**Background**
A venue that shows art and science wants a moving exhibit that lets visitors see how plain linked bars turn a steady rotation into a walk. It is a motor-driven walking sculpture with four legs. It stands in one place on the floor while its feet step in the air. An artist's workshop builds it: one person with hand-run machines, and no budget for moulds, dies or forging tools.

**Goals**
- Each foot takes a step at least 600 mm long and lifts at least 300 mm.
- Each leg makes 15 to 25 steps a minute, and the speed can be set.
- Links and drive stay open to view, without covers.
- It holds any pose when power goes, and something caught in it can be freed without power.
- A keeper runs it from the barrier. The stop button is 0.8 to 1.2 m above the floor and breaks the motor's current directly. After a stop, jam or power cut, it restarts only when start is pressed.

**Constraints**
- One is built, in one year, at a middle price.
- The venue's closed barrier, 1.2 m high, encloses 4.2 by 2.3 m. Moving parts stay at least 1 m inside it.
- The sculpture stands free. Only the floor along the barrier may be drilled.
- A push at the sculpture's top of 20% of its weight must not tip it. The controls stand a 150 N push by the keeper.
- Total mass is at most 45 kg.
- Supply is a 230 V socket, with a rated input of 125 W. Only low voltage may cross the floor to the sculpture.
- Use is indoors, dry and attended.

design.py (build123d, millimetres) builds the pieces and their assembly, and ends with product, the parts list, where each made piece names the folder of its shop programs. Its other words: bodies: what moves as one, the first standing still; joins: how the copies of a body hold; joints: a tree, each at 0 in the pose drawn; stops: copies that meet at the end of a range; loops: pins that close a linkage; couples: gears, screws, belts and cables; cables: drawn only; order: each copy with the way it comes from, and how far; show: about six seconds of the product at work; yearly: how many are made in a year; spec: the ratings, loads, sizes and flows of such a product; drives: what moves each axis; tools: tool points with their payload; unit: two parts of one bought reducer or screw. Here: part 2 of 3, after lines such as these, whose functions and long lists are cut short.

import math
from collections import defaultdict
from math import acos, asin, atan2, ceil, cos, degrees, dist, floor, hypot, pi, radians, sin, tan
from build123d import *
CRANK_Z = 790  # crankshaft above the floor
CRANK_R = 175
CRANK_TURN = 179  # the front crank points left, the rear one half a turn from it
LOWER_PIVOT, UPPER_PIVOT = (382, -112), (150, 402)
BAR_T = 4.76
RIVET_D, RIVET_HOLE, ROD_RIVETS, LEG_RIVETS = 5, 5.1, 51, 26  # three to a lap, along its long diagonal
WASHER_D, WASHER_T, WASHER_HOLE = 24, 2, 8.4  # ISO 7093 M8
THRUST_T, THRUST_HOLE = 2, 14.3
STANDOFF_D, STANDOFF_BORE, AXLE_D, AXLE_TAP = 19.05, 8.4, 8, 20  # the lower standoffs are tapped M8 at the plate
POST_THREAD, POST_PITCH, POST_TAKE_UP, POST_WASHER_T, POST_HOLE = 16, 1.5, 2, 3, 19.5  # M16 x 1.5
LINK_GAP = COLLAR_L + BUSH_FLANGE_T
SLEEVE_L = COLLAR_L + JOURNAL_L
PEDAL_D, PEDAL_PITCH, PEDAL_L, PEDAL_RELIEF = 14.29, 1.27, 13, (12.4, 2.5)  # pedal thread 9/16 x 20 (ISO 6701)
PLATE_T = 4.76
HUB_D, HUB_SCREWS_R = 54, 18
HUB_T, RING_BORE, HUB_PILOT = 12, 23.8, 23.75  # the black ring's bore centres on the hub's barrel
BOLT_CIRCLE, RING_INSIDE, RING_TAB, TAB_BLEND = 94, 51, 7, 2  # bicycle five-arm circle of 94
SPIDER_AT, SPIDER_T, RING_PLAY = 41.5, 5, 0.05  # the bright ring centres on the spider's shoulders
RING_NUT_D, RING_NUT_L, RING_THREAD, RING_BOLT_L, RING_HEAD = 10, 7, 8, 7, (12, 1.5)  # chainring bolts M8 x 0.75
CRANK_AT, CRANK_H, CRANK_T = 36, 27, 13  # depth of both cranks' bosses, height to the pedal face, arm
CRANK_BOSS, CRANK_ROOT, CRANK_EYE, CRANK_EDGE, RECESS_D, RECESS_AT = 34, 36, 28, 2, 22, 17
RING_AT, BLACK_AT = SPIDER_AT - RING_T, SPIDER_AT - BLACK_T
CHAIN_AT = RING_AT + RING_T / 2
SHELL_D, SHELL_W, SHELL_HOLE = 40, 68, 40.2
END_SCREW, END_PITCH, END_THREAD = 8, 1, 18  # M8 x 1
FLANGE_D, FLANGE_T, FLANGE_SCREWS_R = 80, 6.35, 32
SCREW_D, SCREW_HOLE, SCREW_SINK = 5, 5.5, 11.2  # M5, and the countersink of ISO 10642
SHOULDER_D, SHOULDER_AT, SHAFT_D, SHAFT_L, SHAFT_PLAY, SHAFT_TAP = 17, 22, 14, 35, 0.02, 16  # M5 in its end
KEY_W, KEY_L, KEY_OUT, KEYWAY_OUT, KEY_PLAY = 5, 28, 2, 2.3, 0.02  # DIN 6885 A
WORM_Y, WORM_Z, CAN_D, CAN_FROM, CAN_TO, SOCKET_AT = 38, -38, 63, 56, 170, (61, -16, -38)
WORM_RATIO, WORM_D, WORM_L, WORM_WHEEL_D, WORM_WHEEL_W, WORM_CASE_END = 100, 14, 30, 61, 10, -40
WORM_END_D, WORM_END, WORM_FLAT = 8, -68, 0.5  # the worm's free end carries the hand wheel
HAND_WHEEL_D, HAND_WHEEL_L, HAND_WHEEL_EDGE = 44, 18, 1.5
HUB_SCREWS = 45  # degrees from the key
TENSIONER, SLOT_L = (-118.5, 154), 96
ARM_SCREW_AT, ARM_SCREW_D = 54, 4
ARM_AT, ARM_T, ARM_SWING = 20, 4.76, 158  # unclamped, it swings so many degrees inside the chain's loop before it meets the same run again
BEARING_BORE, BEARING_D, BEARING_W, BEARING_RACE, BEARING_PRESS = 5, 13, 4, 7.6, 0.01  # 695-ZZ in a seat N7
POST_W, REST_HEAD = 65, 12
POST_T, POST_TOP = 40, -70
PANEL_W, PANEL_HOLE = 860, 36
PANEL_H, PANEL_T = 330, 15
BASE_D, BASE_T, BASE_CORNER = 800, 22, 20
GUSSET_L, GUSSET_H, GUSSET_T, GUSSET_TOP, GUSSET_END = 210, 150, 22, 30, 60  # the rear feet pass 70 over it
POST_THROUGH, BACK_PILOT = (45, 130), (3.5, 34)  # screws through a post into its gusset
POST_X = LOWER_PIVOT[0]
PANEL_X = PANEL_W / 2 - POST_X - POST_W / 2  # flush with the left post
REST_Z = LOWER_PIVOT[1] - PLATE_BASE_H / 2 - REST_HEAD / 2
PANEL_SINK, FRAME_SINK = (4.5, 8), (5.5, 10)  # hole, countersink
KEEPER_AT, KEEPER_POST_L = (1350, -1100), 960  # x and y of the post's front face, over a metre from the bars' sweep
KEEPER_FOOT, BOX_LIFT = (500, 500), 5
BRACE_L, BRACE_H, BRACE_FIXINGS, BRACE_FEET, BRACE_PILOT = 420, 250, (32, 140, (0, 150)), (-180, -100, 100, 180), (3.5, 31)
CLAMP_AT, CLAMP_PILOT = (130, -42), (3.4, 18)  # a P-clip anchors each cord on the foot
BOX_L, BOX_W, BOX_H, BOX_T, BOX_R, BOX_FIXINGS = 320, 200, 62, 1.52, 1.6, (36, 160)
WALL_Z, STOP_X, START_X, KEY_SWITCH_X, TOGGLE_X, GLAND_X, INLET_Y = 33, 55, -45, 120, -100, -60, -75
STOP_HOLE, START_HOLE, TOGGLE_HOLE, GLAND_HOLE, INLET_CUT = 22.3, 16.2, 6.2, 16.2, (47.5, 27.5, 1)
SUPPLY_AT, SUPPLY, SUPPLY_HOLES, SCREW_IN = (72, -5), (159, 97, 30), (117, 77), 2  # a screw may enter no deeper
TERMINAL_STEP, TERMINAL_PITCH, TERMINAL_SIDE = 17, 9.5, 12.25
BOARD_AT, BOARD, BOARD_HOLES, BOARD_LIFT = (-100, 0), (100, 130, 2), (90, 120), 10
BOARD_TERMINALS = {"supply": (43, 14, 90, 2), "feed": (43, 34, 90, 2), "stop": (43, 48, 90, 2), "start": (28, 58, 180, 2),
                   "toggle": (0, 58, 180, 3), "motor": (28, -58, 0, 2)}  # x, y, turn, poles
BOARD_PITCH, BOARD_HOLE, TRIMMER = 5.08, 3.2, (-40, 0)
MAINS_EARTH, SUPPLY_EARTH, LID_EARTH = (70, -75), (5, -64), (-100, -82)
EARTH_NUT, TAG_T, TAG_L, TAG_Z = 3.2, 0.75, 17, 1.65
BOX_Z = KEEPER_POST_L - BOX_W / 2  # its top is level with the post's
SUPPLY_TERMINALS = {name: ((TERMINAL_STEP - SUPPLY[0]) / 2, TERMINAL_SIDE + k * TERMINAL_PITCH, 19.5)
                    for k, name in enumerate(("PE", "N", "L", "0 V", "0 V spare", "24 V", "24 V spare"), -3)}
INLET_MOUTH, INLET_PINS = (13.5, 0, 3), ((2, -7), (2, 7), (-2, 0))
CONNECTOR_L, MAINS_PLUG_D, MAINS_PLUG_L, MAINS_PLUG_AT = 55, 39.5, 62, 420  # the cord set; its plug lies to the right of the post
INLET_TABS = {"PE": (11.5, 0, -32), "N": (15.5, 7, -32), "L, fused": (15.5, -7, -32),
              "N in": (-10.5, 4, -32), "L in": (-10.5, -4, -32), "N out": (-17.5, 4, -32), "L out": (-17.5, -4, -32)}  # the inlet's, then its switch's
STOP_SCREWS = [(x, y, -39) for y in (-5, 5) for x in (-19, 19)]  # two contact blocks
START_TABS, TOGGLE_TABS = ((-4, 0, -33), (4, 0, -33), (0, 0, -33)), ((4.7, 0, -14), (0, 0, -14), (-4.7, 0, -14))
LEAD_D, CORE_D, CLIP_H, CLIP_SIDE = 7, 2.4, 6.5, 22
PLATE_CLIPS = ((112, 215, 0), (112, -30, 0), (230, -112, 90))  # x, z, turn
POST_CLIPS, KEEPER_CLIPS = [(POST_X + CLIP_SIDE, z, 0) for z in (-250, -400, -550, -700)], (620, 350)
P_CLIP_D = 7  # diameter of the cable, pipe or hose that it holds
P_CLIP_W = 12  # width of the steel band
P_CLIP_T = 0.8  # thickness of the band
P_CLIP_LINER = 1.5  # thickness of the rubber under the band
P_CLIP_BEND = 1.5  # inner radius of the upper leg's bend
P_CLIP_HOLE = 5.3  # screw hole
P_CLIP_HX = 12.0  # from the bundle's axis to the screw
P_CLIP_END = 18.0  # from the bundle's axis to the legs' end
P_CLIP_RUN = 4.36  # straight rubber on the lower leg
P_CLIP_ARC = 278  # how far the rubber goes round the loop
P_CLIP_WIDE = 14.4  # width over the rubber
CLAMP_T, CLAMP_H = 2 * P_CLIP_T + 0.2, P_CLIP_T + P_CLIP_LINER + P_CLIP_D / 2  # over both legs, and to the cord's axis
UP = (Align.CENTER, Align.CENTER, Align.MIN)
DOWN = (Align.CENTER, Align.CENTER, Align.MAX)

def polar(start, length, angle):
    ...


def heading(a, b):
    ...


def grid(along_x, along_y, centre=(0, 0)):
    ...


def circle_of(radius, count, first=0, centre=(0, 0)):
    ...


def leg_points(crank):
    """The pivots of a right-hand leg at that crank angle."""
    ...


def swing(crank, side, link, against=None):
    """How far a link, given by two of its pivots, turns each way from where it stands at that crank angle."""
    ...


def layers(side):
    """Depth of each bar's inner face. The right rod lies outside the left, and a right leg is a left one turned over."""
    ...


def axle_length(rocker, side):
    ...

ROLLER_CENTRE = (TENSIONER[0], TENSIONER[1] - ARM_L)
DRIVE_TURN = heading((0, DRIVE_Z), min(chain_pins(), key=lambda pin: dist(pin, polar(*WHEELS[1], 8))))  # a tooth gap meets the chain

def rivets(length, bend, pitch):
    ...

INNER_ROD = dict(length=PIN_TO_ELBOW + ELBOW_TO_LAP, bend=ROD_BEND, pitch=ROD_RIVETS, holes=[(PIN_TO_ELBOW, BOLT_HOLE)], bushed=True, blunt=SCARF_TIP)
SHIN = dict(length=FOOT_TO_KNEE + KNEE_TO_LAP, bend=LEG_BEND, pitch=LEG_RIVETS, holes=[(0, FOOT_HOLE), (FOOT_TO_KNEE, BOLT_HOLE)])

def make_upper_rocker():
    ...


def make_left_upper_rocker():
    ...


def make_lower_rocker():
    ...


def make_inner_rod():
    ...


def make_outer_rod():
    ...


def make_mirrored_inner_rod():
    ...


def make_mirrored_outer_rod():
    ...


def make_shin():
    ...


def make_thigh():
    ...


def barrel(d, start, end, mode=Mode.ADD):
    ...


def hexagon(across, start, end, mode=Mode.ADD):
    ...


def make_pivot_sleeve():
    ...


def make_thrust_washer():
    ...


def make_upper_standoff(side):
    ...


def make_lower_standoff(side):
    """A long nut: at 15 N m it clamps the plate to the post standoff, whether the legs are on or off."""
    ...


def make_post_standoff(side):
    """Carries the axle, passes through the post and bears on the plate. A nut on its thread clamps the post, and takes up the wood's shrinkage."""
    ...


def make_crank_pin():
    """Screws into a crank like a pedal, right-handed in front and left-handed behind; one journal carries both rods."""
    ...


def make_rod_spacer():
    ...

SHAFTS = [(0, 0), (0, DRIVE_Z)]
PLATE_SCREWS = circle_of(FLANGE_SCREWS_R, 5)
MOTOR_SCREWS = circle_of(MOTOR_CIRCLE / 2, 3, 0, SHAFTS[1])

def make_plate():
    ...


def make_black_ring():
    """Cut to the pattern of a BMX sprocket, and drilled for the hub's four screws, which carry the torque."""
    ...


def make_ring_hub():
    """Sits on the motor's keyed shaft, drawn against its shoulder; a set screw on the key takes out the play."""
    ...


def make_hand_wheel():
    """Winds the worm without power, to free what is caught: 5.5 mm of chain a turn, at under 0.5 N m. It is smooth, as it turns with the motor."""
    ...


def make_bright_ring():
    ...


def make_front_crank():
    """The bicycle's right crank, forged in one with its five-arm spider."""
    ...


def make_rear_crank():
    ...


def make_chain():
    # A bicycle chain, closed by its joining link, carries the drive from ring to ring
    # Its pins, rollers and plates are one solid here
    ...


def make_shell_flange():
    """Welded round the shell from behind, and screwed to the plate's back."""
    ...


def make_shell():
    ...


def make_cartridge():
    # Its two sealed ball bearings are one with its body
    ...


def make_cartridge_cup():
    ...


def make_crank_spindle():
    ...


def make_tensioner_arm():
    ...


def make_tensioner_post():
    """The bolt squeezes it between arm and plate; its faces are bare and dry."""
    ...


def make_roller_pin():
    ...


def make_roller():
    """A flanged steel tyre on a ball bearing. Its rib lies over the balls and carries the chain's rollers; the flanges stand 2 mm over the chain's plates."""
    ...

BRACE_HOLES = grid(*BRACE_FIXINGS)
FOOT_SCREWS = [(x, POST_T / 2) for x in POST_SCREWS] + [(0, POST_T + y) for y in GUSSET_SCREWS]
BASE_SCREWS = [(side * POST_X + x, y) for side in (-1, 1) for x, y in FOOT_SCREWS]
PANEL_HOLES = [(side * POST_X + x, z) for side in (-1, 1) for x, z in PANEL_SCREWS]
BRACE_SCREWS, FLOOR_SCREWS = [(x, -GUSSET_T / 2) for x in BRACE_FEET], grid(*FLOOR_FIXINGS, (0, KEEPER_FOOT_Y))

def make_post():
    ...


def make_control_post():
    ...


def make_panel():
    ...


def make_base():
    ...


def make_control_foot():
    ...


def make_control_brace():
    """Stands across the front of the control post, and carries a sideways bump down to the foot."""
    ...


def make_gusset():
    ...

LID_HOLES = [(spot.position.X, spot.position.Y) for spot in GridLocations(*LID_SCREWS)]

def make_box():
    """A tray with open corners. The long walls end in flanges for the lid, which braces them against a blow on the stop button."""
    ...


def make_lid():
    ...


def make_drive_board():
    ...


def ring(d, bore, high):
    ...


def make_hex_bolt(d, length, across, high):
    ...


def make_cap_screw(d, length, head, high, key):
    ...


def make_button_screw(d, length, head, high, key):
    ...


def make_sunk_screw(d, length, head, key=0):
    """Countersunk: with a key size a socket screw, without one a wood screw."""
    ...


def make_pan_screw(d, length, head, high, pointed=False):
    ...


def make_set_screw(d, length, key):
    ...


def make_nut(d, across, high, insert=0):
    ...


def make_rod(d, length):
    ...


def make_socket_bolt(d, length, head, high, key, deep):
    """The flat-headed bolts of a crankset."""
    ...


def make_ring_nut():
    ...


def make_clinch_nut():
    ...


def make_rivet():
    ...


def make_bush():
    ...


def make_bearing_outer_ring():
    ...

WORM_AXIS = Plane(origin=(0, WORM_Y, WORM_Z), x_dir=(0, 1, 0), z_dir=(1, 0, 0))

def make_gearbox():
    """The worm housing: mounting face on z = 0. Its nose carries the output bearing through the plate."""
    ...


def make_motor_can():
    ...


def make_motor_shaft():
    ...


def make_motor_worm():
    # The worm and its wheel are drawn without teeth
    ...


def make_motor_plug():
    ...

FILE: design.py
def make_lead_clip():
    with BuildPart() as clip:
        Box(20, 20, 2, align=UP)
        with Locations(Location((0, 0, CLIP_H), (90, 0, 0))):
            Cylinder(LEAD_D / 2 + 1.5, 10)
            Cylinder(LEAD_D / 2 + 0.1, 10, mode=Mode.SUBTRACT)
        with Locations((0, 0, CLIP_H)):
            Box(4, 10, LEAD_D, align=UP, mode=Mode.SUBTRACT)
    return clip.part


def make_p_clip_band():
    r, b = P_CLIP_D / 2 + P_CLIP_LINER + P_CLIP_T / 2, P_CLIP_BEND + P_CLIP_T / 2  # to the middle of the band: the loop, the upper leg's bend
    zl, zu = r + P_CLIP_T / 2, 1.5 * P_CLIP_T + 0.2
    fall = math.asin((zl - zu - b) / (r + b))
    xb = (r + b) * math.cos(fall)
    deg = math.degrees(fall)
    with BuildPart() as band:
        with BuildLine(Plane.XZ) as path:
            Line((P_CLIP_END, P_CLIP_T / 2), (0, P_CLIP_T / 2))
            CenterArc((0, zl), r, -90, -270 - deg)
            CenterArc((xb, zu + b), b, 180 - deg, 90 + deg)
            Line((xb, zu), (P_CLIP_END, zu))
        with BuildSketch(Plane(origin=(P_CLIP_END, 0, P_CLIP_T / 2), x_dir=(0, 1, 0), z_dir=(-1, 0, 0))):
            Rectangle(P_CLIP_W, P_CLIP_T)
        sweep(path=path.line)
        with Locations((P_CLIP_HX, 0)):
            Cylinder(P_CLIP_HOLE / 2, 10, mode=Mode.SUBTRACT)
        fillet(band.edges().filter_by(Axis.Z).group_by(Axis.X)[-1], 0.4 * P_CLIP_W)  # the legs' rounded ends
    return band.part


def make_p_clip_liner():
    r = P_CLIP_D / 2 + P_CLIP_LINER  # the band's inside
    zl = r + P_CLIP_T
    with BuildPart() as liner:
        with BuildSketch(Plane.YZ) as channel:  # a channel that grips the band's edges
            with Locations((0, (P_CLIP_T + P_CLIP_LINER - 0.8) / 2)):
                Rectangle(P_CLIP_WIDE, P_CLIP_T + P_CLIP_LINER + 0.8)
            with Locations((0, P_CLIP_T / 2)):
                Rectangle(P_CLIP_W + 0.1, P_CLIP_T + 0.1, mode=Mode.SUBTRACT)
            with Locations((0, -0.5)):
                Rectangle(P_CLIP_W - 4, 1.2, mode=Mode.SUBTRACT)
        extrude(amount=P_CLIP_RUN)
        revolve(channel.sketch, axis=Axis((0, 0, zl), (0, 1, 0)), revolution_arc=P_CLIP_ARC)
        split(bisect_by=Plane.XY)  # the screw presses the lips flat on the face below
    return liner.part


def make_mains_connector():
    """IEC 60320 C13: its nose points to -z, and its contacts grip the inlet's pins."""
    with BuildPart() as connector:
        Box(16, 24, 16, align=DOWN)
        Box(18, 26, 35, align=UP)
        fillet(connector.edges().filter_by(Axis.Z), 3)
        barrel(11, 35, CONNECTOR_L)
        with Locations(*INLET_PINS):
            Box(4.2, 1.94, 16, align=DOWN, mode=Mode.SUBTRACT)  # the sprung contacts close on pins 2 thick
    return connector.part


def make_mains_plug():
    """CEE 7/7: its pins point to -z, and the cord leaves along z."""
    with BuildPart() as plug:
        barrel(36.8, 0, 17.5)
        with GridLocations(0, 36.8, 1, 2):
            Box(9, 5, 17.5, align=UP, mode=Mode.SUBTRACT)  # channels for the socket's earth clips
        barrel(MAINS_PLUG_D, 17.5, 38)
        chamfer(plug.edges().sort_by(Axis.Z)[-1], 10)
        barrel(11, 38, MAINS_PLUG_L)
        with GridLocations(19, 0, 2, 1):
            Cylinder(4.8 / 2, 19, align=DOWN)
    return plug.part


def make_supply():
    length, width, high = SUPPLY
    with BuildPart() as supply:
        Box(length, width, 4, align=UP)
        with Locations((TERMINAL_STEP / 2, 0)):
            Box(length - TERMINAL_STEP, width, high, align=UP)
        with Locations(*[(x, y, 0) for x, y, _ in SUPPLY_TERMINALS.values()]):
            Box(TERMINAL_STEP - 2, TERMINAL_PITCH, 17, align=UP)
            Cylinder(3.3, 19.5, align=UP)
        with Locations((TERMINAL_STEP / 2, 0, high)):
            with GridLocations(8, 8, 16, 10):
                Cylinder(2.5, 2, mode=Mode.SUBTRACT)  # vents
        with GridLocations(*SUPPLY_HOLES, 2, 2):
            Cylinder(3 / 2, 3, align=UP, mode=Mode.SUBTRACT)  # M3
    return supply.part


def make_inlet():
    """IEC 60320 C14 with fuse drawer and two-pole rocker; it snaps into the wall."""
    with BuildPart() as inlet:
        with BuildSketch():
            RectangleRounded(INLET_CUT[0] + 4, INLET_CUT[1] + 3.5, 2)
        extrude(amount=3)
        with BuildSketch():
            RectangleRounded(INLET_CUT[0] - 0.4, INLET_CUT[1] - 0.4, 2)
        extrude(amount=-24)
        with BuildSketch(Plane.YZ):
            for side in (-1, 1):
                Polygon(*[(side * (INLET_CUT[1] / 2 + y), z - BOX_T - 0.1) for y, z in ((-0.5, 0), (1, 0), (-0.5, -7))][::side], align=None)
        extrude(amount=4, both=True)
        with Locations(INLET_MOUTH):
            Box(16.6, 24.6, 16.5, align=DOWN, mode=Mode.SUBTRACT)
        with Locations(*[(INLET_MOUTH[0] + x, y, -14) for x, y in INLET_PINS]):
            Box(4, 2, 15.5, align=UP)  # pins
        with Locations((0, 0, 3)):
            Box(7, 23, 2)  # fuse drawer
        with Locations(Location((-14, 0, 3), (9, 0, 0))):
            Box(12.6, 17.6, 6)  # rocker
        with Locations(*INLET_TABS.values()):
            Box(4.8, 0.8, 9, align=UP)
    return inlet.part


def make_stop_button():
    with BuildPart() as button:
        barrel(40, 20, 39)
        fillet(button.edges().sort_by(Axis.Z)[-1], 9)
        barrel(18, 11, 20)
        barrel(29.5, 0, 11)
        barrel(22, -13, 0)
    return button.part


def make_stop_contacts():
    with BuildPart() as contacts:
        with Locations((0, 0, -9)):
            Box(29.5, 29.5, 10, align=DOWN)
            with GridLocations(0, 10, 1, 2):
                Box(38, 9.7, 38, align=DOWN)
        barrel(22, -13, -9, Mode.SUBTRACT)
    return contacts.part


def make_start_button():
    with BuildPart() as button:
        barrel(18, 0, 2)
        chamfer(button.edges().sort_by(Axis.Z)[-1], 0.8)
        barrel(12, 2, 2.4)
        barrel(16, -15, 0)
        barrel(14, -26, -15)
        with Locations(*START_TABS):
            Box(0.5, 2.8, 7, align=UP)
    return button.part


def make_key_switch():
    """It holds its key while on, and lets it out only at off."""
    with BuildPart() as switch:
        barrel(18, 0, 2)
        barrel(16, -15, 0)
        barrel(14, -26, -15)
        with Locations(*START_TABS[:2]):
            Box(0.5, 2.8, 7, align=UP)
        with Locations((0, 0, 2)):
            Box(2, 7, 12, align=UP)  # the key, up to its bow
        with BuildSketch(Plane.YZ):
            with Locations((0, 20)):
                Circle(9)
                Circle(2.5, mode=Mode.SUBTRACT)
        extrude(amount=1, both=True)
    return switch.part


def make_toggle():
    """Its case seats behind the wall, on z = 0."""
    with BuildPart() as toggle:
        Box(13.2, 7.9, 9.7, align=DOWN)
        barrel(6, 0, 9)
        with Locations(Location((0, 0, 7), (0, -8, 0))):
            Cone(1.1, 1.4, 11, align=UP)
        with Locations(*TOGGLE_TABS):
            Box(0.8, 2, 5, align=UP)
    return toggle.part


def make_gland():
    with BuildPart() as gland:
        barrel(18, 14, 23)
        fillet(gland.edges().sort_by(Axis.Z)[-1], 4)
        barrel(16, -7, 14)
        barrel(19, 0, 1)  # sealing ring
        hexagon(19, 1, 5.5)
        hexagon(19, 6.5, 14)
        Hole(LEAD_D / 2)  # the seal, closed on the lead
    return gland.part


def make_earth_tag():
    """Its ring lies round the origin, and its wire leaves along x."""
    with BuildPart() as tag:
        Cylinder(4, TAG_T, align=UP)
        Box(8, 2.8, TAG_T, align=(Align.MIN, Align.CENTER, Align.MIN))
        Hole(4.3 / 2)
        with BuildSketch(Plane.YZ.offset(TAG_L)):
            with Locations((0, TAG_Z)):
                Circle(4.3 / 2)
        extrude(amount=-10)
    return tag.part


# ================================================================ Where each copy goes, what it moves with, and the order of assembly
places, bodies = defaultdict(list), defaultdict(list, frame=[])
order, joins, joints, loops, feet = [], [], [], [], []
FRONT, REAR = -1, 1


def point(at, face, depth):
    return (at[0], face * (PLATE_T / 2 + depth), CRANK_Z + at[1])


def on(at, face, depth, turn=0, way=1):
    """A place at that depth on a face of the plate, with z outward (way 1) or inward (-1) and x turned from the right toward the top."""
    return Plane(point(at, face, depth), x_dir=(cos(radians(turn)), 0, sin(radians(turn))), z_dir=(0, face * way, 0)).location


def fit(steps, piece, *spots, body="frame", way=1, travel=20):
    """Adds copies in one step. They come from the side their own z points to (way 1), from the opposite side (-1), or from the direction given."""
    names = [f"{piece}-{len(places[piece]) + k + 1}" for k in range(len(spots))]
    places[piece] += spots
    bodies[body] += names
    steps.append({"put": names, "from": list(way if isinstance(way, tuple) else Plane(spots[0]).z_dir * way), "travel": travel})
    return names if len(names) > 1 else names[0]


def fit_unit(steps, parts, **how):
    """The parts of one bought unit, given as (piece, place, body), go in together."""
    names = [fit(steps, piece, spot, body=body, **how) for piece, spot, body in parts]
    steps[-len(parts):] = [{**steps[-1], "put": names}]
    return names


def fit_group(steps, name, own_steps, way, travel):
    order.append({"group": name, "steps": own_steps})
    steps.append({"put": ["@" + name], "from": list(way), "travel": travel})


def hinge(name, carrier, body, at, face=FRONT, depth=0, **more):
    joints.append({"name": name, "type": "hinge", "on": carrier, "moves": body, "at": point(at, face, depth), "axis": (0, -1, 0), **more})


FLIP = Rot(180, 0, 0)
STAND = Pos(0, PLATE_T / 2, BASE_T)  # the posts' front faces, on the base
KEEPER = Pos(*KEEPER_AT, BASE_T)
BOX = KEEPER * Plane.XZ.location * Pos(0, BOX_Z, BOX_LIFT)
TOP_WALL, BOTTOM_WALL = Pos(0, BOX_W / 2, WALL_Z) * Rot(-90, 0, 0), Pos(0, -BOX_W / 2, WALL_Z) * Rot(90, 0, 0)
TOGGLE = TOP_WALL * Pos(TOGGLE_X, 0, -BOX_T)
INLET = Plane((BOX_L / 2, INLET_Y, WALL_Z), x_dir=(0, 0, -1), z_dir=(1, 0, 0)).location
MOTOR = on(SHAFTS[1], REAR, 0, way=-1)
PLUG = MOTOR * Plane(SOCKET_AT, x_dir=(0, 1, 0), z_dir=(1, 0, 0)).location
WORM = MOTOR * WORM_AXIS.location
CONNECTOR = BOX * INLET * Pos(INLET_MOUTH)
MAINS_PLUG = KEEPER * Plane((MAINS_PLUG_AT + MAINS_PLUG_L, CLAMP_AT[1], MAINS_PLUG_D / 2 - BASE_T), x_dir=(0, 1, 0), z_dir=(-1, 0, 0)).location


def build_uprights(floor, post, origin, along, screws):
    """Posts and their gussets on a floor board."""
    fit(order, floor, origin * Pos(0, 0, -BASE_T))
    fit(order, post, *[origin * Pos(x, 0, 0) for x in along])
    fit(order, "Gusset", *[origin * Plane.YZ.location * Pos(POST_T, 0, x - GUSSET_T / 2) for x in along], way=(0, 0, 1))
    fit(order, "Base screw", *[origin * Pos(x, y, -BASE_T) * FLIP for x, y in screws], travel=75)
    fit(order, "Gusset screw", *[origin * Plane.XZ.location * Pos(x, z) for x in along for z in POST_THROUGH], travel=75)


SIDES = {-1: "left", 1: "right"}
PIVOTS = {"Lower rocker": LOWER_PIVOT, "Upper rocker": UPPER_PIVOT}


def fit_axle(steps, rocker, side):
    (x, z), length = PIVOTS[rocker], axle_length(rocker, side)
    fit(steps, f"{rocker.split()[0]} {SIDES[side]} axle", on((side * x, z), FRONT, (length - PLATE_T) / 2), travel=length)


def build_stand():
    """The two lower axles stand out of the posts as pegs, for the body to be hung on."""
    upright = STAND * Plane.XZ.location
    build_uprights("Base", "Post", STAND, (-POST_X, POST_X), BASE_SCREWS)
    fit(order, "Panel", upright)
    fit(order, "Panel screw", *[upright * Pos(x, z, PANEL_T) for x, z in PANEL_HOLES], travel=45)
    fit(order, "Rest screw", *[on((side * POST_X, REST_Z), REAR, 0, way=-1) for side in SIDES], travel=35)
    for side, hand in SIDES.items():
        at, peg = (side * POST_X, LOWER_PIVOT[1]), []
        fit(peg, f"{hand.title()} post standoff", on(at, REAR, 0))
        fit_axle(peg, "Lower rocker", side)
        fit(peg, "Post washer", on(at, REAR, POST_T), travel=100)
        fit(peg, "Post nut", on(at, REAR, POST_T + POST_WASHER_T), travel=100)
        fit_group(order, hand + " peg", peg, (0, 1, 0), 200)


def build_bottom_bracket(steps):
    middle, weldment = on(SHAFTS[0], FRONT, -PLATE_T / 2), []
    joins.append([fit(weldment, "Shell", middle), fit(weldment, "Shell flange", middle * Pos(0, 0, -PLATE_T / 2 - FLANGE_T), way=-1, travel=40), "weld"])
    fit_group(steps, "shell", weldment, (0, 1, 0), 50)
    fit(steps, "Sunk screw", *[on(at, FRONT, 0) for at in PLATE_SCREWS])
    fit_unit(steps, [("Cartridge", middle, "frame"), ("Crank spindle", middle * Rot(0, 0, CRANK_TURN), "crank")], travel=100)
    fit(steps, "Cartridge cup", middle * Pos(0, 0, -SHELL_W / 2), way=-1, travel=40)


def build_motor(steps):
    """The motor's nose centres it in the plate, the black ring's hub sits on its shaft, and the hand wheel on its worm."""
    key = DRIVE_TURN - HUB_SCREWS
    hub, black = on(SHAFTS[1], FRONT, SPIDER_AT, key), []
    fit_unit(steps, [("Motor can", MOTOR, "frame"), ("Motor gearbox", MOTOR, "frame"), ("Motor worm", WORM, "worm"), ("Motor shaft", MOTOR * Rot(0, 0, key), "drive")],
             way=-1, travel=70)
    fit(steps, "Motor screw", *[on(at, FRONT, 0) for at in MOTOR_SCREWS])
    fit(steps, "Hand wheel", WORM * Pos(0, 0, WORM_END + HAND_WHEEL_L) * FLIP, body="worm", travel=25)
    fit(steps, "Set screw", WORM * Pos(WORM_END_D / 2 - WORM_FLAT + 16, 0, WORM_END + HAND_WHEEL_L / 2) * Rot(0, 90, 0), body="worm")
    fit(black, "Ring hub", hub, body="drive")
    fit(black, "Black ring", on(SHAFTS[1], FRONT, BLACK_AT, DRIVE_TURN), body="drive", way=-1, travel=30)
    fit(black, "Hub screw", *[on(at, FRONT, BLACK_AT, way=-1) for at in circle_of(HUB_SCREWS_R, 4, DRIVE_TURN, SHAFTS[1])], body="drive")
    fit_group(steps, "black ring", black, (0, -1, 0), 45)
    fit(steps, "Hub washer", hub * Pos(0, 0, HUB_T), body="drive")
    fit(steps, "Shaft screw", hub * Pos(0, 0, HUB_T + 2), body="drive")
    fit(steps, "Set screw", hub * Pos(SHAFT_D / 2 + KEY_OUT + 16, 0, HUB_T / 2) * Rot(0, 90, 0), body="drive")


def build_tensioner(steps):
    """The legs' torque reverses four times a turn, so the idler is rigid. At the chain's slackest place the roller is pressed outward with 15 N,
    and the nut behind the plate is drawn up to 23 N m; the plate's own spring takes the 0.4 mm of run-out and beat, so the chain has no lash.
    
    As the chain wears, the arm is set further outward: 1 mm of chain a degree, 11 degrees for 1% of wear.
    Slid 60 mm along the slot, the idler lets out 26 mm, and the chain lifts off."""
    arm, bearing, head = [], [], ARM_AT + ARM_T
    middle = on(ROLLER_CENTRE, FRONT, CHAIN_AT)
    post = fit(steps, "Tensioner post", on(TENSIONER, FRONT, 0))
    roller = fit(bearing, "Roller", middle, body="roller")
    lip = middle * Pos(0, 0, -BEARING_W / 2)
    _, race = fit_unit(bearing, [("Bearing inner ring", lip, "tensioner"), ("Bearing outer ring", lip, "roller")])
    joins.append([race, roller, "press"])
    fit(arm, "Roller screw", middle * Pos(0, 0, BEARING_W / 2), body="tensioner")
    fit_group(arm, "roller", bearing, (0, 1, 0), 30)
    fit(arm, "Roller pin", on(ROLLER_CENTRE, FRONT, head), body="tensioner", way=-1, travel=30)
    lever = fit(arm, "Tensioner arm", on(TENSIONER, FRONT, ARM_AT, -90), body="tensioner", way=-1)
    fit(arm, "Lock nut M5", on(ROLLER_CENTRE, FRONT, ARM_AT, way=-1), body="tensioner")
    fit(arm, "Arm screw", on(polar(TENSIONER, ARM_SCREW_AT, -90), FRONT, head), body="tensioner")
    fit_group(steps, "tensioner", arm, (0, -1, 0), 20)
    fit(steps, "Small washer", on(TENSIONER, FRONT, head))
    fit(steps, "Tensioner bolt", on(TENSIONER, FRONT, head + 1.6), travel=55)
    fit(steps, "Washer", on(TENSIONER, REAR, 0))
    fit(steps, "Lock nut", on(TENSIONER, REAR, WASHER_T))
    hinge("tensioner", "frame", "tensioner", TENSIONER, depth=ARM_AT, range=(0, ARM_SWING), holds_by=[lever, post])
    hinge("roller", "tensioner", "roller", ROLLER_CENTRE, depth=CHAIN_AT)


FACES = {FRONT: "Front", REAR: "Rear"}


def build_cranks(steps):
    """Each crank takes its pin on the bench, at 35 N m; its bolt, at 40 N m, wedges it on the spindle's taper."""
    for face, turn in ((FRONT, CRANK_TURN), (REAR, CRANK_TURN + 180)):
        name, own = FACES[face] + " crank", []
        crank = fit(own, name, on(SHAFTS[0], face, CRANK_AT, turn), body="crank")
        if face == FRONT:
            bolts = circle_of(BOLT_CIRCLE / 2, 5, turn + 180)
            fit(own, "Bright ring", on(SHAFTS[0], FRONT, RING_AT, turn + 180), body="crank", way=-1)
            fit(own, "Ring nut", *[on(at, FRONT, RING_AT, way=-1) for at in bolts], body="crank")
            fit(own, "Ring bolt", *[on(at, FRONT, SPIDER_AT + SPIDER_T) for at in bolts], body="crank")
        fit(own, name + " pin", on(polar(SHAFTS[0], CRANK_R, turn), face, CRANK_AT + CRANK_H, turn), body="crank")
        fit_group(steps, name.lower(), own, (0, face, 0), 30)
        fit(steps, "Crank bolt", on(SHAFTS[0], face, CRANK_AT + RECESS_AT), body="crank", travel=30)
        joins.append([crank, "Crank spindle-1", "press"])
    fit(steps, "Chain", on(SHAFTS[0], FRONT, CHAIN_AT))
    steps[-1] = {"put": steps[-1]["put"], "in_place": "opened"}


def build_body():
    body = []
    fit(body, "Plate", on((0, 0), REAR, 0, way=-1))
    build_bottom_bracket(body)
    build_motor(body)
    build_tensioner(body)
    build_cranks(body)
    fit_group(order, "body", body, (0, -1, 0), 250)
    hinge("drive", "frame", "drive", SHAFTS[1])
    hinge("worm", "frame", "worm", (SHAFTS[1][0], SHAFTS[1][1] + WORM_Y), REAR, -WORM_Z, axis=(1, 0, 0))
    hinge("crank", "frame", "crank", SHAFTS[0])


def build_axles():
    """The lower standoffs fasten the body to its pegs; then the post nuts are drawn up, to 5 N m. Each axle carries a front and a rear rocker."""
    for side, hand in SIDES.items():
        lower, upper = [(side * x, z) for x, z in PIVOTS.values()]
        fit(order, f"Lower {hand} standoff", on(lower, FRONT, 0), travel=140)
        fit_axle(order, "Upper rocker", side)
        for face in FACES:
            fit(order, f"Upper {hand} standoff", on(upper, face, 0), travel=140)


def build_leg(face, side):
    """One leg with its rod and rockers, joined on the bench and then hung on two axles and the crank pin.
    A turn of the crank swings the lower rocker through 117 degrees, the upper through 94, the elbow 125, the knee 47 and the hip 93."""
    name = f"{FACES[face].lower()} {SIDES[side]}"
    crank = CRANK_TURN + 180 * (face == REAR)
    own_crank = crank if side > 0 else 180 - crank
    at = {key: (side * x, z) for key, (x, z) in leg_points(own_crank).items()}
    depth, out = layers(side), (0, face, 0)
    body = {"Inner rod": "rod", "Outer rod": "rod", "Shin": "leg", "Thigh": "leg", "Lower rocker": "lower rocker", "Upper rocker": "upper rocker"}
    body = {piece: f"{name} {link}" for piece, link in body.items()}
    steps, bars = {link: [] for link in body.values()}, {}

    # A bar that needs its bush's flange on the other face is a piece of its own
    handed = {"Inner rod": "Mirrored inner rod" if face != side else "Inner rod", "Outer rod": "Mirrored outer rod" if face == REAR else "Outer rod",
              "Upper rocker": "Left upper rocker" if side < 0 else "Upper rocker"}
    for piece, start, end, way in (("Inner rod", "pin", "rod lap", -face * side), ("Outer rod", "knee", "rod lap", face * side),
                                   ("Shin", "foot", "leg lap", -face * side), ("Thigh", "hip", "leg lap", face * side),
                                   ("Lower rocker", "lower pivot", "elbow", -1), ("Upper rocker", "upper pivot", "hip", -1)):
        spot = on(at[start], face, depth[piece] + BAR_T / 2, heading(at[start], at[end]), way)
        bars[piece] = fit(steps[body[piece]], handed.get(piece, piece), spot, body=body[piece], way=(0, face * side, 0)), spot
    for piece, other, sizes in (("Inner rod", "Outer rod", INNER_ROD), ("Shin", "Thigh", SHIN)):
        top = max(depth[piece], depth[other]) + BAR_T
        holes = [(bars[piece][1] * Pos(x, y)).position for x, y in rivets(sizes["length"], sizes["bend"], sizes["pitch"])]
        fit(steps[body[piece]], "Rivet", *[on((hole.X, hole.Z - CRANK_Z), face, top) for hole in holes], body=body[piece])

    # pivot: the bushed bar, what holds the sleeve, and whether the sleeve's journal points outward (1) or inward
    pivots = {"elbow": ("Lower rocker", body["Inner rod"], 1), "knee": ("Outer rod", body["Shin"], side), "hip": ("Upper rocker", body["Thigh"], side),
              "pin": ("Inner rod", "crank", 1), "lower pivot": ("Lower rocker", "frame", 1), "upper pivot": ("Upper rocker", "frame", 1)}
    seat = {key: on(at[key], face, depth[piece] + BAR_T / 2, way=way) * Pos(0, 0, -BAR_T / 2 - LINK_GAP) for key, (piece, _, way) in pivots.items()}
    for key, (piece, _, _) in pivots.items():
        joins.append([fit(steps[body[piece]], "Bush", seat[key] * Pos(0, 0, LINK_GAP) * FLIP, body=body[piece]), bars[piece][0], "press"])

    def stacked(key):
        """What a pivot's bolt or axle passes through, from the sleeve on: (piece, place, body)."""
        piece, holder, _ = pivots[key]
        return [("Pivot sleeve", seat[key], holder), (None, None, body[piece]),
                ("Thrust washer", seat[key] * Pos(0, 0, LINK_GAP + BAR_T), body[piece]), ("Washer", seat[key] * Pos(0, 0, SLEEVE_L), holder)]

    # On the bench each pivot is threaded on its bolt, from the head onward
    bench = []
    fit_group(bench, body["Inner rod"], steps[body["Inner rod"]], out, 20)
    for key, there in (("elbow", "Inner rod"), ("knee", "Outer rod"), ("hip", "Thigh")):
        _, holder, way = pivots[key]
        black = (name, key) == ("front right", "hip")
        run = -way if black else way
        head, nut = (seat[key] * Pos(0, 0, -BAR_T - WASHER_T) * FLIP, seat[key] * Pos(0, 0, SLEEVE_L + WASHER_T))[::run]
        stack = [("Washer", seat[key] * Pos(0, 0, -BAR_T) * FLIP, holder), (None, None, holder), *stacked(key)][::run]
        into, onward = [], (0, face * way * run, 0)
        fit(into, "Black pivot screw" if black else "Pivot bolt", head, body=holder)
        for piece, spot, owner in [*stack, ("Lock nut", nut, holder)]:
            if piece:
                fit(into, piece, spot, body=owner, way=onward, travel=45)
            elif owner != body[there]:
                fit_group(into, owner, steps[owner], onward, 45)
            else:
                fit_group(bench, f"{name} {key} bolt", into, (0, -onward[1], 0), 45)
                into = bench

    for key in ("lower pivot", "upper pivot"):
        fit(order, "Pivot sleeve", seat[key], travel=40)
    fit_group(order, name, bench, out, 70)
    for key in ("lower pivot", "upper pivot"):
        for piece, spot, owner in [*stacked(key)[2:], ("Lock nut", seat[key] * Pos(0, 0, SLEEVE_L + WASHER_T), "frame")]:
            fit(order, piece, spot, body=owner, travel=25)
    thrust, washer = stacked("pin")[2:]
    closing = [("Rod spacer", thrust[1] * Pos(0, 0, THRUST_T), "crank")] if side < 0 else [washer, ("Crank pin screw", washer[1] * Pos(0, 0, WASHER_T), "crank")]
    for piece, spot, owner in [thrust, *closing]:
        fit(order, piece, spot, body=owner, travel=30)

    hinge(name + " pin", "crank", body["Inner rod"], at["pin"], face, depth["Inner rod"])
    hinge(name + " knee", body["Inner rod"], body["Shin"], at["knee"], face, depth["Outer rod"], range=swing(own_crank, side, ("knee", "hip"), ("pin", "elbow")))
    for rocker, pivot, key, link in (("Lower rocker", "lower pivot", "elbow", "Inner rod"), ("Upper rocker", "upper pivot", "hip", "Shin")):
        hinge(f"{name} {pivot}", "frame", body[rocker], at[pivot], face, depth[rocker], range=swing(own_crank, side, (pivot, key)))
        loops.append({"between": [body[rocker], body[link]], "at": point(at[key], face, depth[rocker]), "axis": (0, -1, 0)})
    feet.append({"on": bars["Shin"][0], "at": point(at["foot"], face, depth["Shin"] + BAR_T / 2), "payload_kg": 0})


def build_earth_stud(steps, outside, turn):
    """A screw through bare sheet with a nut of its own, then one tag under a lock nut."""
    fit(steps, "Earth screw", outside * FLIP)
    fit(steps, "Earth nut", outside * Pos(0, 0, BOX_T))
    fit(steps, "Earth tag", outside * Pos(0, 0, BOX_T + EARTH_NUT) * Rot(0, 0, turn))
    fit(steps, "Lock nut M4", outside * Pos(0, 0, BOX_T + EARTH_NUT + TAG_T))

def build_controls():
    """Stop, start, key, direction, speed and the mains switch all stand by the keeper, with the stop button a metre above the floor.
    The foot is screwed to the floor: a bump of 150 N at the box pulls on each screw with under 200 N."""
    box, lid, front = [], [], KEEPER * Plane.XZ.location
    build_uprights("Control foot", "Control post", KEEPER, (0,), FOOT_SCREWS)
    fit(order, "Control brace", front)
    fit(order, "Brace screw", *[front * Pos(x, z, GUSSET_T) for x, z in BRACE_HOLES], travel=55)
    fit(order, "Base screw", *[KEEPER * Pos(x, y, -BASE_T) * FLIP for x, y in BRACE_SCREWS], travel=75)
    fit(box, "Box", BOX)
    joins.extend([nut, "Box-1", "press"] for nut in fit(box, "Clinch nut", *[BOX * Pos(x, y, BOX_H - BOX_T) * FLIP for x, y in LID_HOLES]))
    for at, turn in ((LID_EARTH, 180), (MAINS_EARTH, 0), (SUPPLY_EARTH, 180)):
        build_earth_stud(box, BOX * Pos(*at), turn)
    fit(box, "Supply", BOX * Pos(*SUPPLY_AT, BOX_T), travel=65)
    under = [BOX * Pos(x, y) * FLIP for x, y in grid(*SUPPLY_HOLES, SUPPLY_AT)]
    fit(box, "Washer M3", *under)
    fit(box, "Supply screw", *[spot * Pos(0, 0, 0.5) for spot in under])
    posts = [BOX * Pos(x, y) for x, y in grid(*BOARD_HOLES, BOARD_AT)]
    fit(box, "Board post", *[spot * Pos(0, 0, BOX_T) for spot in posts], travel=65)
    fit(box, "Board screw", *[spot * FLIP for spot in posts])
    fit(box, "Drive board", BOX * Pos(*BOARD_AT, BOX_T + BOARD_LIFT), travel=55)
    fit(box, "Board screw", *[spot * Pos(0, 0, BOX_T + BOARD_LIFT + BOARD[2]) for spot in posts], travel=55)
    joins.append([fit(box, "Inlet", BOX * INLET, travel=40), "Box-1", "snap"])
    for piece, spot in (("Gland", BOTTOM_WALL * Pos(GLAND_X, 0)), ("Start button", TOP_WALL * Pos(START_X, 0)), ("Key switch", TOP_WALL * Pos(KEY_SWITCH_X, 0)), ("Stop button", TOP_WALL * Pos(STOP_X, 0))):
        fit(box, piece, BOX * spot, travel=40)
        fit(box, piece + " nut", BOX * spot * Pos(0, 0, -BOX_T) * FLIP, travel=35 if piece in ("Start button", "Key switch") else 14)
    joins.append([fit(box, "Stop contacts", BOX * TOP_WALL * Pos(STOP_X, 0), way=-1, travel=5), "Stop button-1", "snap"])
    fit(box, "Toggle", BOX * TOGGLE, way=-1, travel=24)
    fit(box, "Toggle nut", BOX * TOGGLE * Pos(0, 0, BOX_T), travel=24)
    fit(order, "Box spacer", *[BOX * Pos(x, y, -BOX_LIFT) for x, y in grid(*BOX_FIXINGS)])
    fit_group(order, "controls", box, (0, -1, 0), 60)
    fit(order, "Box screw", *[BOX * Pos(x, y, BOX_T) for x, y in grid(*BOX_FIXINGS)], travel=80)
    fit(lid, "Lid", BOX * Pos(0, 0, BOX_H))
    build_earth_stud(lid, BOX * Pos(*LID_EARTH, BOX_H + BOX_T) * FLIP, 180)
    fit_group(order, "lid", lid, (0, -1, 0), 30)
    fit(order, "Lid screw", *[BOX * Pos(x, y, BOX_H + BOX_T) for x, y in LID_HOLES])
    joins.extend([clip, "Control post-1", "glue"] for clip in fit(order, "Lead clip", *[front * Pos(side * CLIP_SIDE, z) for side in SIDES for z in KEEPER_CLIPS]))
    joins.append([fit(order, "Mains connector", CONNECTOR), "Inlet-1", "press"])
    fit(order, "Mains plug", MAINS_PLUG, way=(0, 0, 1))
    for side in SIDES:
        clamp = KEEPER * Pos(side * CLAMP_AT[0], CLAMP_AT[1]) * Rot(0, 0, -90)
        fit_unit(order, [("Cord clamp", clamp, "frame"), ("Clamp liner", clamp, "frame")])
        fit(order, "Clamp screw", clamp * Pos(P_CLIP_HX, 0, CLAMP_T), travel=25)


def build_lead():
    joins.append([fit(order, "Motor plug", PLUG, travel=15), "Motor gearbox-1", "snap"])
    for holder, depth, clips in (("Plate-1", 0, PLATE_CLIPS), ("Post-2", POST_T, POST_CLIPS)):
        joins.extend([clip, holder, "glue"] for clip in fit(order, "Lead clip", *[on((x, z), REAR, depth, turn) for x, z, turn in clips]))


build_stand()
build_body()
build_axles()
for face_ in (REAR, FRONT):
    for side_ in SIDES:
        build_leg(face_, side_)
build_lead()
build_controls()


# ================================================================ Wiring
def cable(d, finish, place, *run):
    """A wire through (point, direction) pairs, given in that place's own axes."""
    return {"d": d, "finish": finish, "through": [["frame", (place * Pos(at)).position, (place * Pos(way)).position - place.position] for at, way in run]}


def supply_screw(name):
    x, y, z = SUPPLY_TERMINALS[name]
    return (SUPPLY_AT[0] + x, SUPPLY_AT[1] + y, BOX_T + z)


def board_mouth(name, pole):
    """Where a wire enters that pole of a terminal block."""
    x, y, turn, poles = BOARD_TERMINALS[name]
    return (*polar(polar((BOARD_AT[0] + x, BOARD_AT[1] + y), (pole - (poles + 1) / 2) * BOARD_PITCH, turn), 3, turn - 90), BOX_T + BOARD_LIFT + BOARD[2] + 4)


def in_box(spot, at):
    return tuple((spot * Pos(at)).position)


def box_wires():
    right, left, up, down, rise = (1, 0, 0), (-1, 0, 0), (0, 1, 0), (0, -1, 0), (0, 0, 1)
    tab = {name: in_box(INLET, at) for name, at in INLET_TABS.items()}
    stop = [in_box(TOP_WALL * Pos(STOP_X, 0), at) for at in STOP_SCREWS]
    start = [in_box(TOP_WALL * Pos(START_X, 0), at) for at in START_TABS]
    key = [in_box(TOP_WALL * Pos(KEY_SWITCH_X, 0), at) for at in START_TABS[:2]]
    toggle = [in_box(TOGGLE, at) for at in TOGGLE_TABS]
    box_tag, mains_tag, supply_tag, lid_tag = [in_box(BOX.inverse() * spot, (TAG_L, 0, TAG_Z)) for spot in places["Earth tag"]]
    runs = [("brown", (tab["L, fused"], left), ((114, -81, 30), rise), (tab["L in"], right)),
            ("blue", (tab["N"], left), ((114, -69, 30), rise), (tab["N in"], right)),
            ("brown", (tab["L out"], left), ((20, -68, 42), (-1, 0.2, -0.2)), ((-27, -30, 28), (0, 1, -0.3)), (supply_screw("L"), right)),
            ("blue", (tab["N out"], left), ((20, -63, 41), (-1, 0.2, -0.2)), ((-21, -34, 28), (0, 1, -0.3)), (supply_screw("N"), right)),
            ("green", (tab["PE"], left), (mains_tag, left)),
            ("green", (supply_tag, left), ((-30, -43, 12), (0, 1, 0.2)), (supply_screw("PE"), right)),
            ("green", (box_tag, left), ((-148, LID_EARTH[1], BOX_H / 2), rise), (lid_tag, right)),  # long enough to swing the lid aside
            ("red", (supply_screw("24 V"), left), (board_mouth("supply", 2), left)),
            ("black", (supply_screw("0 V"), left), (board_mouth("supply", 1), left)),
            ("yellow", (stop[0], left), ((-10, 58, 34), (-1, -0.2, -0.3)), (board_mouth("stop", 2), left)),
            ("yellow", (stop[1], right), ((94, 64, 36), right), (key[0], up)),
            ("yellow", (key[1], down), ((114, 57, 44), (-1, 0, 0.3)), ((74, 61, 55), left), ((20, 55, 50), (-1, -0.1, -0.3)), (board_mouth("stop", 1), left)),
            ("red", (stop[2], left), ((-10, 50, 24), (-1, -0.4, -0.2)), (board_mouth("feed", 2), left)),
            ("red", (stop[3], right), ((92, 57, 39), rise), ((74, 54, 50), left), ((0, 44, 42), (-1, -0.2, -0.4)), (board_mouth("feed", 1), left)),
            ("white", (start[0], down), ((-56, 58, 42), (-1, 0, 0.3)), ((-66, 72, 40), (-0.2, 1, -0.3)), ((-69, 82, 26), (0, 0, -1)), (board_mouth("start", 1), down)),
            ("white", (start[1], down), ((-54, 52, 46), (-1, 0, 0.3)), ((-72, 72, 44), (-0.2, 1, -0.3)), ((-75, 84, 28), (0, 0, -1)), (board_mouth("start", 2), down))]
    runs += [("white", (at, down), (board_mouth("toggle", pole), down)) for pole, at in enumerate(toggle, 1)]
    for pole, colour in ((1, "red"), (2, "black")):
        runs.append((colour, (board_mouth("motor", pole), down), ((GLAND_X + (pole - 1.5) * CORE_D, 12 - BOX_W / 2, WALL_Z), down)))
    return [cable(CORE_D, colour + " plastic", BOX, *run) for colour, *run in runs]


def down_the_post(side):
    """A cord's way down that side of the control post, over the brace, through its clamp on the foot and off the foot's edge."""
    down, out, (x, y) = (0, 0, -1), (side, 0, 0), CLAMP_AT
    run = [*[((side * CLIP_SIDE, -CLIP_H, z), down) for z in KEEPER_CLIPS], ((side * CLIP_SIDE, -GUSSET_T - CLIP_H, BRACE_H), down), ((side * CLIP_SIDE, y, 70), down),
           *[((side * along, y, CLAMP_H), out) for along in (x - 30, x + 30, KEEPER_FOOT[0] / 2)]]
    return [((KEEPER * Pos(at)).position, way) for at, way in run]


def mains_cord():
    """From the inlet, in a loop to the control post, and down to its clamp: a foot that catches it pulls at floor level."""
    # Beyond the foot it is drawn short; it is as long as the venue's socket needs
    right, start = (1, 0, 0), (CONNECTOR * Pos(0, 0, CONNECTOR_L)).position
    return cable(LEAD_D, "black rubber", Location(), (start, right), (start + Vector(40, 0, -45), (0, 0, -1)), (start + Vector(-80, 8, -105), (-1, 0, -0.1)),
                 *down_the_post(1), ((MAINS_PLUG * Pos(0, 0, MAINS_PLUG_L)).position, right))


def motor_lead():
    """From the gland down the control post, over the floor, up the right post and across the plate's back, under the planes that the legs sweep."""
    up, down, left, back = (0, 0, 1), (0, 0, -1), (-1, 0, 0), (0, 1, 0)
    gland = [(BOX * BOTTOM_WALL * Pos(GLAND_X, 0, z)).position for z in (-12, 24)]
    post = [point(clip, REAR, POST_T + CLIP_H) for clip in reversed(POST_CLIPS)]
    plate = [point(clip, REAR, CLIP_H) for clip in reversed(PLATE_CLIPS)]
    plug = (PLUG * Pos(0, 0, 16)).position
    (x, y, _), low, foot_edge, base_edge = post[0], LEAD_D / 2 + 0.5, KEEPER_AT[0] - KEEPER_FOOT[0] / 2, PANEL_X + PANEL_W / 2
    floor = [((foot_edge - 100, KEEPER_AT[1] + CLAMP_AT[1], low), left), (((foot_edge + base_edge) / 2, KEEPER_AT[1] / 2, low), back),
             ((base_edge + 100, y, low), left), ((base_edge, y, BASE_T + low), left)]
    return cable(LEAD_D, "black rubber", Location(), *[(at, down) for at in gland], *down_the_post(-1), *floor, *[(at, up) for at in post],
                 (point((POST_X - POST_W / 2, LOWER_PIVOT[1] - 50), REAR, POST_T + CLIP_H), (-1, 0, 0.6)), (plate[0], left), (plate[1], up), (plate[2], up),
                 ((plate[2][0] + 6, plug.Y - 12, plug.Z - 25), (0, 0.5, 1)), (plug, left))


def copies(name, piece):
    return [spot * piece for spot in places[name]]


if __name__ == "__main__":
    assembly = Compound(children=[
        *copies("Plate", make_plate()),  # Plate
        *copies("Shin", make_shin()),  # Shin
        *copies("Thigh", make_thigh()),  # Thigh
        *copies("Inner rod", make_inner_rod()),  # Inner rod
        *copies("Outer rod", make_outer_rod()),  # Outer rod
        *copies("Mirrored inner rod", make_mirrored_inner_rod()),  # Mirrored inner rod
        *copies("Mirrored outer rod", make_mirrored_outer_rod()),  # Mirrored outer rod
        *copies("Upper rocker", make_upper_rocker()),  # Upper rocker
        *copies("Left upper rocker", make_left_upper_rocker()),  # Left upper rocker
        *copies("Lower rocker", make_lower_rocker()),  # Lower rocker
        *copies("Rivet", make_rivet()),  # Rivet
        *copies("Pivot sleeve", make_pivot_sleeve()),  # Pivot sleeve
        *copies("Bush", make_bush()),  # Bush
        *copies("Thrust washer", make_thrust_washer()),  # Thrust washer
        *copies("Washer", ring(WASHER_D, WASHER_HOLE, WASHER_T)),  # Washer
        *copies("Pivot bolt", make_hex_bolt(8, 40, 13, 5.3)),  # Pivot bolt
        *copies("Black pivot screw", make_cap_screw(8, 40, 13, 8, 6)),  # Black pivot screw
        *copies("Crank pin screw", make_cap_screw(8, 16, 13, 8, 6)),  # Crank pin screw
        *copies("Lock nut", make_nut(8, 13, 6.8, 2.4)),  # Lock nut
        *copies("Upper left standoff", make_upper_standoff(-1)),  # Upper left standoff
        *copies("Upper right standoff", make_upper_standoff(1)),  # Upper right standoff
        *copies("Lower left standoff", make_lower_standoff(-1)),  # Lower left standoff
        *copies("Lower right standoff", make_lower_standoff(1)),  # Lower right standoff
        *copies("Left post standoff", make_post_standoff(-1)),  # Left post standoff
        *copies("Right post standoff", make_post_standoff(1)),  # Right post standoff
        *copies("Post washer", ring(30, 17, POST_WASHER_T)),  # Post washer
        *copies("Post nut", make_nut(POST_THREAD, 24, 8)),  # Post nut
        *copies("Upper left axle", make_rod(AXLE_D, axle_length("Upper rocker", -1))),  # Upper left axle
        *copies("Upper right axle", make_rod(AXLE_D, axle_length("Upper rocker", 1))),  # Upper right axle
        *copies("Lower left axle", make_rod(AXLE_D, axle_length("Lower rocker", -1))),  # Lower left axle
        *copies("Lower right axle", make_rod(AXLE_D, axle_length("Lower rocker", 1))),  # Lower right axle
        *copies("Front crank", make_front_crank()),  # Front crank
        *copies("Rear crank", make_rear_crank()),  # Rear crank
        *copies("Front crank pin", make_crank_pin()),  # Front crank pin
        *copies("Rear crank pin", make_crank_pin()),  # Rear crank pin
        *copies("Rod spacer", make_rod_spacer()),  # Rod spacer
        *copies("Crank bolt", make_socket_bolt(END_SCREW, 15, 19, 8, 8, 6)),  # Crank bolt
        *copies("Bright ring", make_bright_ring()),  # Bright ring
        *copies("Ring bolt", make_socket_bolt(RING_THREAD, RING_BOLT_L, *RING_HEAD, 5, 4)),  # Ring bolt
        *copies("Ring nut", make_ring_nut()),  # Ring nut
        *copies("Black ring", make_black_ring()),  # Black ring
        *copies("Ring hub", make_ring_hub()),  # Ring hub
        *copies("Hub screw", make_button_screw(5, 12, 9.5, 2.75, 3)),  # Hub screw
        *copies("Hub washer", ring(18, SCREW_HOLE, 2)),  # Hub washer
        *copies("Shaft screw", make_button_screw(5, 16, 9.5, 2.75, 3)),  # Shaft screw
        *copies("Set screw", make_set_screw(5, 16, 2.5)),  # Set screw
        *copies("Chain", make_chain()),  # Chain
        *copies("Shell", make_shell()),  # Shell
        *copies("Shell flange", make_shell_flange()),  # Shell flange
        *copies("Sunk screw", make_sunk_screw(5, 12, SCREW_SINK, 3)),  # Sunk screw
        *copies("Cartridge", make_cartridge()),  # Cartridge
        *copies("Cartridge cup", make_cartridge_cup()),  # Cartridge cup
        *copies("Crank spindle", make_crank_spindle()),  # Crank spindle
        *copies("Motor gearbox", make_gearbox()),  # Motor gearbox
        *copies("Motor can", make_motor_can()),  # Motor can
        *copies("Motor shaft", make_motor_shaft()),  # Motor shaft
        *copies("Motor worm", make_motor_worm()),  # Motor worm
        *copies("Hand wheel", make_hand_wheel()),  # Hand wheel
        *copies("Motor screw", make_button_screw(6, 16, 10.5, 3.3, 4)),  # Motor screw
        *copies("Motor plug", make_motor_plug()),  # Motor plug
        *copies("Tensioner arm", make_tensioner_arm()),  # Tensioner arm
        *copies("Arm screw", make_button_screw(ARM_SCREW_D, 6, 7.6, 2.2, 2.5)),  # Arm screw
        *copies("Tensioner post", make_tensioner_post()),  # Tensioner post
        *copies("Tensioner bolt", make_hex_bolt(8, 45, 13, 5.3)),  # Tensioner bolt
        *copies("Small washer", ring(16, WASHER_HOLE, 1.6)),  # Small washer
        *copies("Roller", make_roller()),  # Roller
        *copies("Roller pin", make_roller_pin()),  # Roller pin
        *copies("Roller screw", make_button_screw(5, 30, 9.5, 2.75, 3)),  # Roller screw
        *copies("Lock nut M5", make_nut(5, 8, 4.7, 1.5)),  # Lock nut M5
        *copies("Bearing inner ring", ring(BEARING_RACE, BEARING_BORE, BEARING_W)),  # Bearing inner ring
        *copies("Bearing outer ring", make_bearing_outer_ring()),  # Bearing outer ring
        *copies("Post", make_post()),  # Post
        *copies("Panel", make_panel()),  # Panel
        *copies("Base", make_base()),  # Base
        *copies("Gusset", make_gusset()),  # Gusset
        *copies("Base screw", make_sunk_screw(5, 60, FRAME_SINK[1])),  # Base screw
        *copies("Gusset screw", make_sunk_screw(5, 70, FRAME_SINK[1])),  # Gusset screw
        *copies("Panel screw", make_sunk_screw(4, 40, PANEL_SINK[1])),  # Panel screw
        *copies("Rest screw", make_pan_screw(6.3, 32, REST_HEAD, 5.2, True)),  # Rest screw
        *copies("Control foot", make_control_foot()),  # Control foot
        *copies("Control post", make_control_post()),  # Control post
        *copies("Control brace", make_control_brace()),  # Control brace
        *copies("Brace screw", make_sunk_screw(5, 50, FRAME_SINK[1])),  # Brace screw
        *copies("Box", make_box()),  # Box
        *copies("Lid", make_lid()),  # Lid
        *copies("Lid screw", make_pan_screw(4, 6, 8, 3.1)),  # Lid screw
        *copies("Clinch nut", make_clinch_nut()),  # Clinch nut
        *copies("Box spacer", ring(8, 4.3, BOX_LIFT)),  # Box spacer
        *copies("Box screw", make_pan_screw(3.9, 25, 7.4, 3.2, True)),  # Box screw
        *copies("Supply", make_supply()),  # Supply
        *copies("Supply screw", make_pan_screw(3, 4, 5.6, 2.4)),  # Supply screw
        *copies("Washer M3", ring(7, 3.2, 0.5)),  # Washer M3
        *copies("Drive board", make_drive_board()),  # Drive board
        *copies("Board post", make_nut(3, 5.5, BOARD_LIFT)),  # Board post
        *copies("Board screw", make_pan_screw(3, 6, 5.6, 2.4)),  # Board screw
        *copies("Earth screw", make_pan_screw(4, 12, 8, 3.1)),  # Earth screw
        *copies("Earth nut", make_nut(4, 7, EARTH_NUT)),  # Earth nut
        *copies("Earth tag", make_earth_tag()),  # Earth tag
        *copies("Lock nut M4", make_nut(4, 7, EARTH_NUT, 1.8)),  # Lock nut M4
        *copies("Inlet", make_inlet()),  # Inlet
        *copies("Gland", make_gland()),  # Gland
        *copies("Gland nut", make_nut(16, 22, 5)),  # Gland nut
        *copies("Start button", make_start_button()),  # Start button
        *copies("Start button nut", make_nut(16, 18, 3)),  # Start button nut
        *copies("Key switch", make_key_switch()),  # Key switch
        *copies("Key switch nut", make_nut(16, 18, 3)),  # Key switch nut
        *copies("Stop button", make_stop_button()),  # Stop button
        *copies("Stop button nut", ring(29, 22, 6)),  # Stop button nut
        *copies("Stop contacts", make_stop_contacts()),  # Stop contacts
        *copies("Toggle", make_toggle()),  # Toggle
        *copies("Toggle nut", make_nut(6, 8, 2)),  # Toggle nut
        *copies("Lead clip", make_lead_clip()),  # Lead clip
        *copies("Cord clamp", make_p_clip_band()),  # Cord clamp
        *copies("Clamp liner", make_p_clip_liner()),  # Clamp liner
        *copies("Clamp screw", make_pan_screw(4.8, 19, 9.1, 4, True)),  # Clamp screw
        *copies("Mains connector", make_mains_connector()),  # Mains connector
        *copies("Mains plug", make_mains_plug()),  # Mains plug
    ])


# ================================================================ The product
def made(name, material, finish, **more):
    return {name: {"folder": name.lower().replace(" ", "_"), "material": material, "finish": finish, **more}}


def unit(name, material, finish, grams, **more):
    return {"bought": name, "material": material, "finish": finish, "grams": grams, **more}


def thread(d, pitch, start, end, male=False):
    return {"male": male, "d": d, "pitch": pitch, "from": start, "to": end}


BARS, SHEET, VENEER, PINE = "aluminium 6061-T6", "aluminium 5052-H32", "#a67e3a varnished plywood", "#a87424 varnished pine"
AXLE_THREAD = thread(AXLE_D, 1.25, (0, 0, 0), (0, 0, AXLE_TAP))
PEDAL_THREAD = thread(PEDAL_D, PEDAL_PITCH, (CRANK_R, 0, CRANK_H), (CRANK_R, 0, CRANK_H - CRANK_T))
GEAR_MOTOR = f"worm gear motor 24 V 4.5 A 108 W, 15 rpm, 18 N m, self-locking gearbox {WORM_RATIO}:1, keyed shaft 14, free worm end {WORM_END_D}"
CORD_SET = "mains cord set 230 V 10 A, plug CEE 7/7 to connector IEC 60320 C13, 3 x 1 mm2"
P_CLIP = "P-clip 7 mm, band 12 wide, rubber-lined steel, M5"
BRACKET = "sealed cartridge bottom bracket, BSA 68 x 107, JIS square taper"
STOP, START = "latching mushroom stop button for a 22 mm hole, 2 NC, 24 V 6 A", "start push button for a 16 mm hole, momentary, 24 V 3 A"
KEY_SWITCH = "key switch for a 16 mm hole, 1 NO, key comes out only at off, 24 V 3 A"
REVERSER = "toggle switch M6, on-on, SPDT, 3 A"
GLAND = "nylon cable gland M16 with lock nut, for a 7 mm lead"

pieces = {
    **made("Plate", BARS, "#bfba94 anodised aluminium"),
    **{k: v for name in ("Shin", "Thigh", "Inner rod", "Outer rod", "Mirrored inner rod", "Mirrored outer rod", "Upper rocker", "Left upper rocker", "Lower rocker",
                         "Upper left standoff", "Upper right standoff")
       for k, v in made(name, BARS, "aluminium").items()},
    **{k: v for hand in SIDES.values() for k, v in made(f"Lower {hand} standoff", BARS, "aluminium", threads=[AXLE_THREAD]).items()},
    **{k: v for hand in SIDES.values() for k, v in made(f"{hand.title()} post standoff", BARS, "aluminium").items()},
    **made("Ring hub", BARS, "aluminium"),
    **made("Hand wheel", BARS, "aluminium"),
    **made("Black ring", "steel C45", "black paint"),
    **{k: v for name in ("Pivot sleeve", "Front crank pin", "Rear crank pin", "Rod spacer", "Roller pin")
       for k, v in made(name, "stainless steel 303", "stainless steel").items()},
    **made("Thrust washer", "acetal (POM)", "white plastic"),
    **made("Shell flange", "mild steel S235", "black paint"),
    **made("Tensioner post", BARS, "aluminium"),
    **made("Tensioner arm", "steel C45", "black paint"),
    **made("Roller", "alloy steel 42CrMo4", "blackened steel"),
    **made("Box", SHEET, "aluminium"),
    **made("Lid", SHEET, "aluminium"),
    **made("Post", "pine", PINE),
    **made("Control post", "pine", PINE),
    **made("Panel", "plywood", VENEER),
    **made("Base", "plywood", VENEER),
    **made("Control foot", "plywood", VENEER),
    **made("Control brace", "plywood", VENEER),
    **made("Gusset", "plywood", VENEER),
    **made("Drive board", "FR4", "green"),
    **{name: {"bought": size} for name, size in {
        "Pivot bolt": "ISO4017 M8x40", "Lock nut": "ISO7040 M8", "Tensioner bolt": "ISO4017 M8x45", "Lock nut M5": "ISO7040 M5", "Lock nut M4": "ISO10511 M4",
        "Post washer": "ISO7089 M16", "Small washer": "ISO7089 M8", "Washer M3": "ISO7089 M3", "Post nut": "ISO4035 M16x1.5",
        "Set screw": "ISO4026 M5x16", "Clinch nut": "CLINCH M4", "Bearing inner ring": "BEARING 695", "Bearing outer ring": "BEARING 695",
        "Base screw": "WOOD 5x60", "Gusset screw": "WOOD 5x70", "Panel screw": "WOOD 4x40", "Rest screw": "TAPPING 6.3x32", "Box screw": "TAPPING 3.9x25", "Lid screw": "ISO7045 M4x6",
        "Brace screw": "WOOD 5x50", "Clamp screw": "TAPPING 4.8x19",
        "Supply screw": "ISO7045 M3x4", "Board screw": "ISO7045 M3x6", "Earth screw": "ISO7045 M4x12", "Earth nut": "ISO4032 M4"}.items()},
    **{name: {"bought": size, "finish": "zinc steel"} for name, size in {
        "Arm screw": "ISO7380 M4x6", "Hub screw": "ISO7380 M5x12", "Shaft screw": "ISO7380 M5x16", "Roller screw": "ISO7380 M5x30",
        "Motor screw": "ISO7380 M6x16", "Sunk screw": "ISO10642 M5x12"}.items()},
    **{f"{rocker.split()[0]} {hand} axle": {"bought": f"ROD M8x{axle_length(rocker, side)}"} for rocker in PIVOTS for side, hand in SIDES.items()},
    "Rivet": {"bought": f"RIVET {RIVET_D}x{2 * BAR_T:g}", "material": "cold-heading steel C10C", "finish": "zinc steel"},
    "Black pivot screw": {"bought": "ISO4762 M8x40", "finish": "blackened steel"},
    "Crank pin screw": {"bought": "ISO4762 M8x16", "finish": "blackened steel"},
